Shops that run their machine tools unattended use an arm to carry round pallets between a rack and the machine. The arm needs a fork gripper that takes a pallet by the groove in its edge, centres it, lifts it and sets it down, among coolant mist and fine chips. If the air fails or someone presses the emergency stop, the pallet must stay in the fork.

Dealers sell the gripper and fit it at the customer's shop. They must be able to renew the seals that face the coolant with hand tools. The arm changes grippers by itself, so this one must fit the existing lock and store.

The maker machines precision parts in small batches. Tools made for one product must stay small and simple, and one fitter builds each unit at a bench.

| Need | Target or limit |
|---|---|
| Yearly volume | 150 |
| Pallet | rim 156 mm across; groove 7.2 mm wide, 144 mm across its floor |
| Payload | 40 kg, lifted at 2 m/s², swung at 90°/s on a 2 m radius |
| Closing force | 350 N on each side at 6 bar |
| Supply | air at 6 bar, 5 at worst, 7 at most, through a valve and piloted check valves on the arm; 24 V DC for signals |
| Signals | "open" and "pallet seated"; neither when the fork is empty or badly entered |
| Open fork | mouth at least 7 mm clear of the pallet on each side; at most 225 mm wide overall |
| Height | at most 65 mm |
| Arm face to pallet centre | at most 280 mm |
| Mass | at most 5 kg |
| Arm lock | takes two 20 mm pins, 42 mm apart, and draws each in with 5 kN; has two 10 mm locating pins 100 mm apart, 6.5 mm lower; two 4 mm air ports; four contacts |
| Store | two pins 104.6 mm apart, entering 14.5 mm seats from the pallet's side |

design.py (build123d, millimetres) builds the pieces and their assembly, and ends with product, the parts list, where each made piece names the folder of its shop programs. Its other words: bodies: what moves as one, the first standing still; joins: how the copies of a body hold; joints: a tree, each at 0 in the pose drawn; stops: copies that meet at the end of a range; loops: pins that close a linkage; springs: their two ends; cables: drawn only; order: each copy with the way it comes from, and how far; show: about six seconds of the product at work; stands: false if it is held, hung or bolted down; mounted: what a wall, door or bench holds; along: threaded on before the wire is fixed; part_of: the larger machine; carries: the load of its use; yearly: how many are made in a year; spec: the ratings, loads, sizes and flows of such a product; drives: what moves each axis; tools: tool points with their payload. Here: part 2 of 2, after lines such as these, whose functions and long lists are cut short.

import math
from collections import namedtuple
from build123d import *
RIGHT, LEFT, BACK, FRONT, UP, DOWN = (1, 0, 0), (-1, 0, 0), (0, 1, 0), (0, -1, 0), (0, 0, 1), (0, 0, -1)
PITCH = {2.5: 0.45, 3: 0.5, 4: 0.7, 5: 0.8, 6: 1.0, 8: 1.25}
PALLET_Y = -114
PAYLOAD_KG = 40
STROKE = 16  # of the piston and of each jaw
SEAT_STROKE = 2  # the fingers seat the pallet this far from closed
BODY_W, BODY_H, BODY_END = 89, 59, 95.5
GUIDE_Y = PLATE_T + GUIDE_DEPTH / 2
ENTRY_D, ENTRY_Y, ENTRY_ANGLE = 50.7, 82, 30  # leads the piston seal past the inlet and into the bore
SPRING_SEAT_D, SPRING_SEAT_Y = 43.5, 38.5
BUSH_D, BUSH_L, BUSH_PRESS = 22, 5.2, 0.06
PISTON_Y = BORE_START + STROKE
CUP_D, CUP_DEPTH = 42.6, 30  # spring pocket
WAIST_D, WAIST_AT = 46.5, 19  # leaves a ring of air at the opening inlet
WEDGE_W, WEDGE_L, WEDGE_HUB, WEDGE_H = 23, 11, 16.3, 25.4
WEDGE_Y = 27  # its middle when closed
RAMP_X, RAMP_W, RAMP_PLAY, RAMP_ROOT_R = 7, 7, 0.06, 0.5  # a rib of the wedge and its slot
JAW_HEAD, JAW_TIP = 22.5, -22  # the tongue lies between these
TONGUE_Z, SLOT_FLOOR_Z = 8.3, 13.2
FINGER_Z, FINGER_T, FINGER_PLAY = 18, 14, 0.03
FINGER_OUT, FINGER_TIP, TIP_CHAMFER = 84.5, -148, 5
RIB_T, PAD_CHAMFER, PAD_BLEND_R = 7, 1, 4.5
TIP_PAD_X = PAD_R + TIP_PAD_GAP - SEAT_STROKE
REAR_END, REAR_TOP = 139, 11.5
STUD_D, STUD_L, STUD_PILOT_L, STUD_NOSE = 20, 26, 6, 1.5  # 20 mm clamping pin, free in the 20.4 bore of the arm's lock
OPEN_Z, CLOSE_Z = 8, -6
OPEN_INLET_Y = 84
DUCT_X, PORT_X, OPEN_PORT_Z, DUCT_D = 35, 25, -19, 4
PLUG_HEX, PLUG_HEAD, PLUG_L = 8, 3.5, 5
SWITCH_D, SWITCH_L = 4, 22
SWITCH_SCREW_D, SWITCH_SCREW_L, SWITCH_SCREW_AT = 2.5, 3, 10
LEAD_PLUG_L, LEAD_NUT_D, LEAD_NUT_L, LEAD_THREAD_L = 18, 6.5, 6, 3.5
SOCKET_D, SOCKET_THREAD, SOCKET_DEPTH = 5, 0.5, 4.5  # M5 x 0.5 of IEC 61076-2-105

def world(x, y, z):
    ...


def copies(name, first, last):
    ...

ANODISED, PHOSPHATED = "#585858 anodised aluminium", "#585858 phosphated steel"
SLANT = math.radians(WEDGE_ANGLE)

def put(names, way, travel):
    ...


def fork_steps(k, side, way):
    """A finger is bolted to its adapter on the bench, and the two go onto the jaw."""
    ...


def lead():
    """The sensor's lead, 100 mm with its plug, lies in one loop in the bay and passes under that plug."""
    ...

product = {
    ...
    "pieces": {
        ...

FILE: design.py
        "Contact screw": {"bought": "ISO4762 M3x8", "finish": "blackened steel"},
        "Piston screw": {"bought": "ISO7380 M8x16"},
        "Sensor screw": {"bought": "ISO4026 M2.5x3", "finish": "blackened steel"},
        "Body plug": {"bought": "ISO4026 M5x5", "finish": "blackened steel"},
        "Grease plug": {"bought": "ISO4026 M5x5", "finish": "blackened steel"},
        "Block plug": {"bought": "ISO4026 M6x6", "finish": "blackened steel"},
        "Jaw dowel": {"bought": "hardened dowel pin ISO 8734 5x12", "material": "bearing steel 100Cr6", "finish": "blackened steel", "grams": 1.8},
        "Finger dowel": {"bought": "hardened dowel pin ISO 8734 5x12", "material": "bearing steel 100Cr6", "finish": "blackened steel", "grams": 1.8},
        "Block dowel": {"bought": "ISO2338 6x16"},
        "Piston seal": {"bought": "ORING 45x2.5", "material": "rubber FKM"},
        "Rod seal": {"bought": "ORING 16x2", "material": "rubber FKM"},
        "Rod end seal": {"bought": "ORING 9x1.5", "material": "rubber FKM"},
        "Bush seal": {"bought": "ORING 22x1.5", "material": "rubber FKM"},
        "Cover seal": {"bought": "ORING 52x1.5", "material": "rubber FKM"},
        "Duct seal": {"bought": "ORING 8x1.5", "material": "rubber FKM"},
        "Port seal": {"bought": "ORING 5x1.5", "material": "rubber FKM"},
        "Ring magnet": {"bought": "bonded NdFeB ring magnet 49 x 43 x 2.5", "material": "NdFeB", "finish": "black plastic", "grams": 6},
        "Port plug": {"bought": "hexagon blanking plug M5 with sealing face", "material": "steel", "finish": PHOSPHATED, "grams": 2,
                      "threads": [{"male": True, "d": 5, "pitch": PITCH[5], "from": [0, 0, 0], "to": [0, 0, -PLUG_L]}]},
        "Vent": {"bought": "flush sintered breather plug M5", "material": "sintered bronze", "finish": "bronze", "grams": 0.6,
                 "threads": [{"male": True, "d": 5, "pitch": PITCH[5], "from": [0, 0, 0], "to": [0, 0, PLUG_L]}]},
        "Piston sensor": {"bought": "programmable magnetic position sensor for a C-slot, round 4 x 22, range 20 mm, repeats to 0.1 mm, two taught PNP windows, 24 V 15 mA, IP67", "material": "PA6", "finish": "black plastic", "grams": 2,
                          "threads": [{"male": False, "d": SWITCH_SCREW_D, "pitch": PITCH[SWITCH_SCREW_D],
                                       "from": [0, SWITCH_D / 2, SWITCH_SCREW_AT], "to": [0, -SWITCH_D / 2, SWITCH_SCREW_AT]}]},
        "Contact block": {"bought": "potted tool changer contact block, 4 gold pads, 24 V 1 A, one 4-pin M5 socket", "material": "PBT-GF30", "finish": "black plastic", "grams": 5,
                          "threads": [{"male": False, "d": SOCKET_D, "pitch": SOCKET_THREAD, "from": [0, 0, 0], "to": [0, 0, SOCKET_DEPTH]}]},
        "Lead plug": {"bought": "keyed 4-pin M5 plug, moulded onto the lead, 60 V 1 A, IP67", "material": "PA6", "finish": "black plastic", "grams": 1.5,
                      "threads": [{"male": True, "d": SOCKET_D, "pitch": SOCKET_THREAD, "from": [0, 0, 0], "to": [0, 0, -LEAD_THREAD_L]}]},
    },
    "bodies": {
        "housing": ["Body-1"],
        "piston": ["Piston-1", "Wedge-1", "Piston seal-1", "Rod end seal-1", "Ring magnet-1", "Piston screw-1"],
        "right jaw": ["Base jaw-1", "Adapter right-1", "Finger-1", "Stop screw-1", "Finger dowel-1", *copies("Jaw dowel", 1, 2), *copies("Adapter screw", 1, 6)],
        "left jaw": ["Base jaw-2", "Adapter left-1", "Finger-2", "Stop screw-2", "Finger dowel-2", *copies("Jaw dowel", 3, 4), *copies("Adapter screw", 7, 12)],
    },
    "joins": [
        ["Rod bush-1", "Body-1", "press"],
        ["Ring magnet-1", "Piston-1", "glue"],
        *[[f"Jaw dowel-{k}", f"Base jaw-{(k + 1) // 2}", "press"] for k in (1, 2, 3, 4)],
        *[[f"Finger dowel-{k}", f"Finger-{k}", "press"] for k in (1, 2)],
        *[[f"Block dowel-{k}", "Body-1", "press"] for k in (1, 2)],
        *[[f"Coupling bush-{k}", "Rear plate-1", "press"] for k in (1, 2)],
        *[[f"Stop screw-{k}", f"Finger-{k}", "glue"] for k in (1, 2)],  # screwed in; thread locker keeps the setting, and a spanner frees it
    ],
    "joints": [
        {"name": "piston", "type": "slide", "on": "housing", "moves": "piston", "at": world(0, SPRING_SEAT_Y, 0), "axis": FRONT, "range": [0, STROKE]},
        {"name": "right jaw", "type": "slide", "on": "housing", "moves": "right jaw", "at": world(JAW_HEAD, GUIDE_Y, 0), "axis": RIGHT, "range": [0, STROKE]},
        {"name": "left jaw", "type": "slide", "on": "housing", "moves": "left jaw", "at": world(-JAW_HEAD, GUIDE_Y, 0), "axis": LEFT, "range": [0, STROKE]},
    ],
    "loops": [
        {"between": [jaw, "piston"], "type": "slot", "at": world(s * RAMP_X, WEDGE_Y, s * (TONGUE_Z + WEDGE_H / 2) / 2), "axis": UP,
         "along": [s * math.cos(SLANT), math.sin(SLANT), 0]} for jaw, s in (("right jaw", 1), ("left jaw", -1))],
    "stops": [
        {"joint": "piston", "at": 0, "between": ["Stop screw-1", "Stop screw-2"]},
        {"joint": "piston", "at": STROKE, "between": ["Piston-1", "Body-1"]},
    ],
    "springs": [{"copy": "Closing spring-1", "from": ["housing", world(0, SPRING_SEAT_Y, 0)], "to": ["piston", world(0, PISTON_Y + CUP_DEPTH, 0)]}],
    # The ring between bore and rod gives 1050 N at 6 bar and 1230 N at 7 bar; throttles on the arm set the speed.
    # With the spring, and friction of 0.1 at wedge, posts and guides, each finger closes on the pallet with 350 N at 6 bar. At 5 bar, 980 N open the spring.
    # A full swing pulls 40 kg outward with 200 N, which cams the jaws apart at the lands. With no friction at all they hold 680 N at 6 bar.
    # On the spring alone they hold 210 N with no friction, 320 N at a friction of 0.03 and 400 N at 0.05.
    "drives": [{"joint": "piston", "by": ["Body-1", "Piston-1"], "rated": 1050, "peak": 1230, "speed": 60, "brake": False}],
    # Both fingers share the payload
    "tools": [{"on": "Finger-1", "at": world(0, PALLET_Y, FINGER_Z), "payload_kg": PAYLOAD_KG}],
    # Supply: 24 V DC, 15 mA, from the arm through pads 1 (24 V) and 2 (0 V) of the contact block, Lead plug-1 and the four-core lead to Piston sensor-1.
    # The sensor measures the stroke. Pad 3, a 24 V input of the changer, is on from 15 to 16 mm: jaws open.
    # Pad 4, another input, is on within 0.4 mm of the stroke taught on a master pallet (2 mm): pallet seated. The changer lifts only when it stays on.
    # An empty fork (0 mm), and ribs or pads that stall on the rim (5 to 8 mm), leave both off.
    # Cylinder: 6 bar from the 5/2 valve and two piloted check valves on the arm. A stop leaves the air trapped, and the spring resists opening.
    "cables": [lead()],
    "order": [
        {"put": ["Body-1"]},
        put(["Port plug-1", "Body plug-1"], RIGHT, 15),
        put(["Grease plug-1", "Vent-1"], DOWN, 15),
        {"group": "gland", "steps": [{"put": ["Rod bush-1"]}, put(["Rod seal-1"], BACK, 15), put(["Bush seal-1"], FRONT, 15)]},
        put(["@gland"], BACK, 70),
        # One gripper holds the wedge between the two tongues, and the rod leads the three into the channel.
        {"group": "jaws", "steps": [{"put": ["Wedge-1"]}, put(["Base jaw-1"], UP, 40), put(["Base jaw-2"], DOWN, 40)]},
        put(["@jaws"], FRONT, 80),
        put(["Front plate-1"], FRONT, 40),
        put(copies("Plate screw", 1, 8), FRONT, 25),
        # A sleeve pushes each ring along its jaw into the finished groove.
        put(["Jaw wiper-1"], RIGHT, 15), put(["Jaw seal-1"], RIGHT, 15),
        put(["Jaw wiper-2"], LEFT, 15), put(["Jaw seal-2"], LEFT, 15),
        put(["Closing spring-1"], BACK, 60),
        {"group": "piston", "steps": [
            {"put": ["Piston-1"]}, put(["Piston seal-1"], BACK, 15), put(["Rod end seal-1"], FRONT, 25), put(["Ring magnet-1"], BACK, 10)]},
        put(["@piston"], BACK, 40),  # a press holds it down on the spring until its screw is tight
        put(["Piston screw-1"], BACK, 35),
        put([*copies("Block dowel", 1, 2), *copies("Duct seal", 1, 2)], BACK, 15),
        {"group": "block", "steps": [
            {"put": ["Coupling block-1"]}, put(copies("Block plug", 1, 2), RIGHT, 20), put(["Block plug-3"], DOWN, 15), put(["Cover seal-1"], FRONT, 10)]},
        put(["@block"], BACK, 20),
        put(copies("Block screw", 1, 4), BACK, 60),
        {"group": "sensor", "steps": [{"put": ["Piston sensor-1"]}, put(["Sensor screw-1"], DOWN, 10)]},
        put(["@sensor"], BACK, 60),
        {"group": "coupling", "steps": [
            {"put": ["Rear plate-1"]}, put(copies("Coupling bush", 1, 2), FRONT, 25), put(copies("Coupling stud", 1, 2), BACK, 20),
            put(copies("Stud screw", 1, 2), BACK, 40), put(copies("Port seal", 1, 2), FRONT, 10)]},
        put(["@coupling"], BACK, 20),
        put(copies("Rear screw", 1, 4), BACK, 55),
        # The plug already hangs on the sensor's lead, which reaches 50 mm out through the rear plate; it is screwed on there
        {"group": "contacts", "steps": [{"put": ["Contact block-1"]}, put(["Lead plug-1"], FRONT, 10)]},
        put(["@contacts"], BACK, 30),
        put(copies("Contact screw", 1, 2), BACK, 45),
        *fork_steps(1, "right", RIGHT),
        *fork_steps(2, "left", LEFT),
    ],
    "show": [
        {"move": {"piston": STROKE}, "seconds": 1.3},
        {"move": {"piston": SEAT_STROKE}, "seconds": 1.2},
        {"move": {"piston": SEAT_STROKE}, "seconds": 1},
        {"move": {"piston": STROKE}, "seconds": 1.2},
        {"move": {"piston": 0}, "seconds": 1.3},
    ],
    "carries": [{"on": ["Finger-1", "Finger-2"], "newtons": 10 * PAYLOAD_KG}],
    "stands": False,
    "mounted": ["Rear plate-1", *copies("Coupling stud", 1, 2)],
    "part_of": "pallet changer",  # whose guard keeps hands from the jaws
    "spec": {
        "size": [2 * FINGER_OUT, REAR_END + STUD_L - FINGER_TIP, BODY_H],
        "grams": 4300,
        "volts": 24,
        # The highest pressure, and on each finger half the payload, lifted at 2 m/s2.
        "loads": [{"in": "Body-1", "bar": 7},
                  *[{"on": f"Finger-{k}", "newtons": 6 * PAYLOAD_KG, "way": DOWN, "at": world(s * (TIP_PAD_X + 2), PALLET_Y, FINGER_Z + RIB_T / 2)}
                    for k, s in ((1, 1), (2, -1))]],
        # The grip: the ring of air closes the jaws, and the spring helps it. They open with no load, by the full bore's 1180 N against the spring.
        "work": [{"drive": "piston", "by": "fluid", "out": "right jaw", "travel": STROKE, "newtons": 350, "rated": 1050}],
        "flows": [
            {"of": "air", "bar": 6, "in": world(PORT_X, REAR_END - 1, OPEN_PORT_Z), "out": world(0, OPEN_INLET_Y, (ENTRY_D + WAIST_D) / 4), "bore": 2},
            {"of": "air", "bar": 6, "in": world(DUCT_X, REAR_END - 1, CLOSE_Z), "out": world(0, PISTON_Y - 4, BUSH_D / 2), "bore": 2}],
    },
}
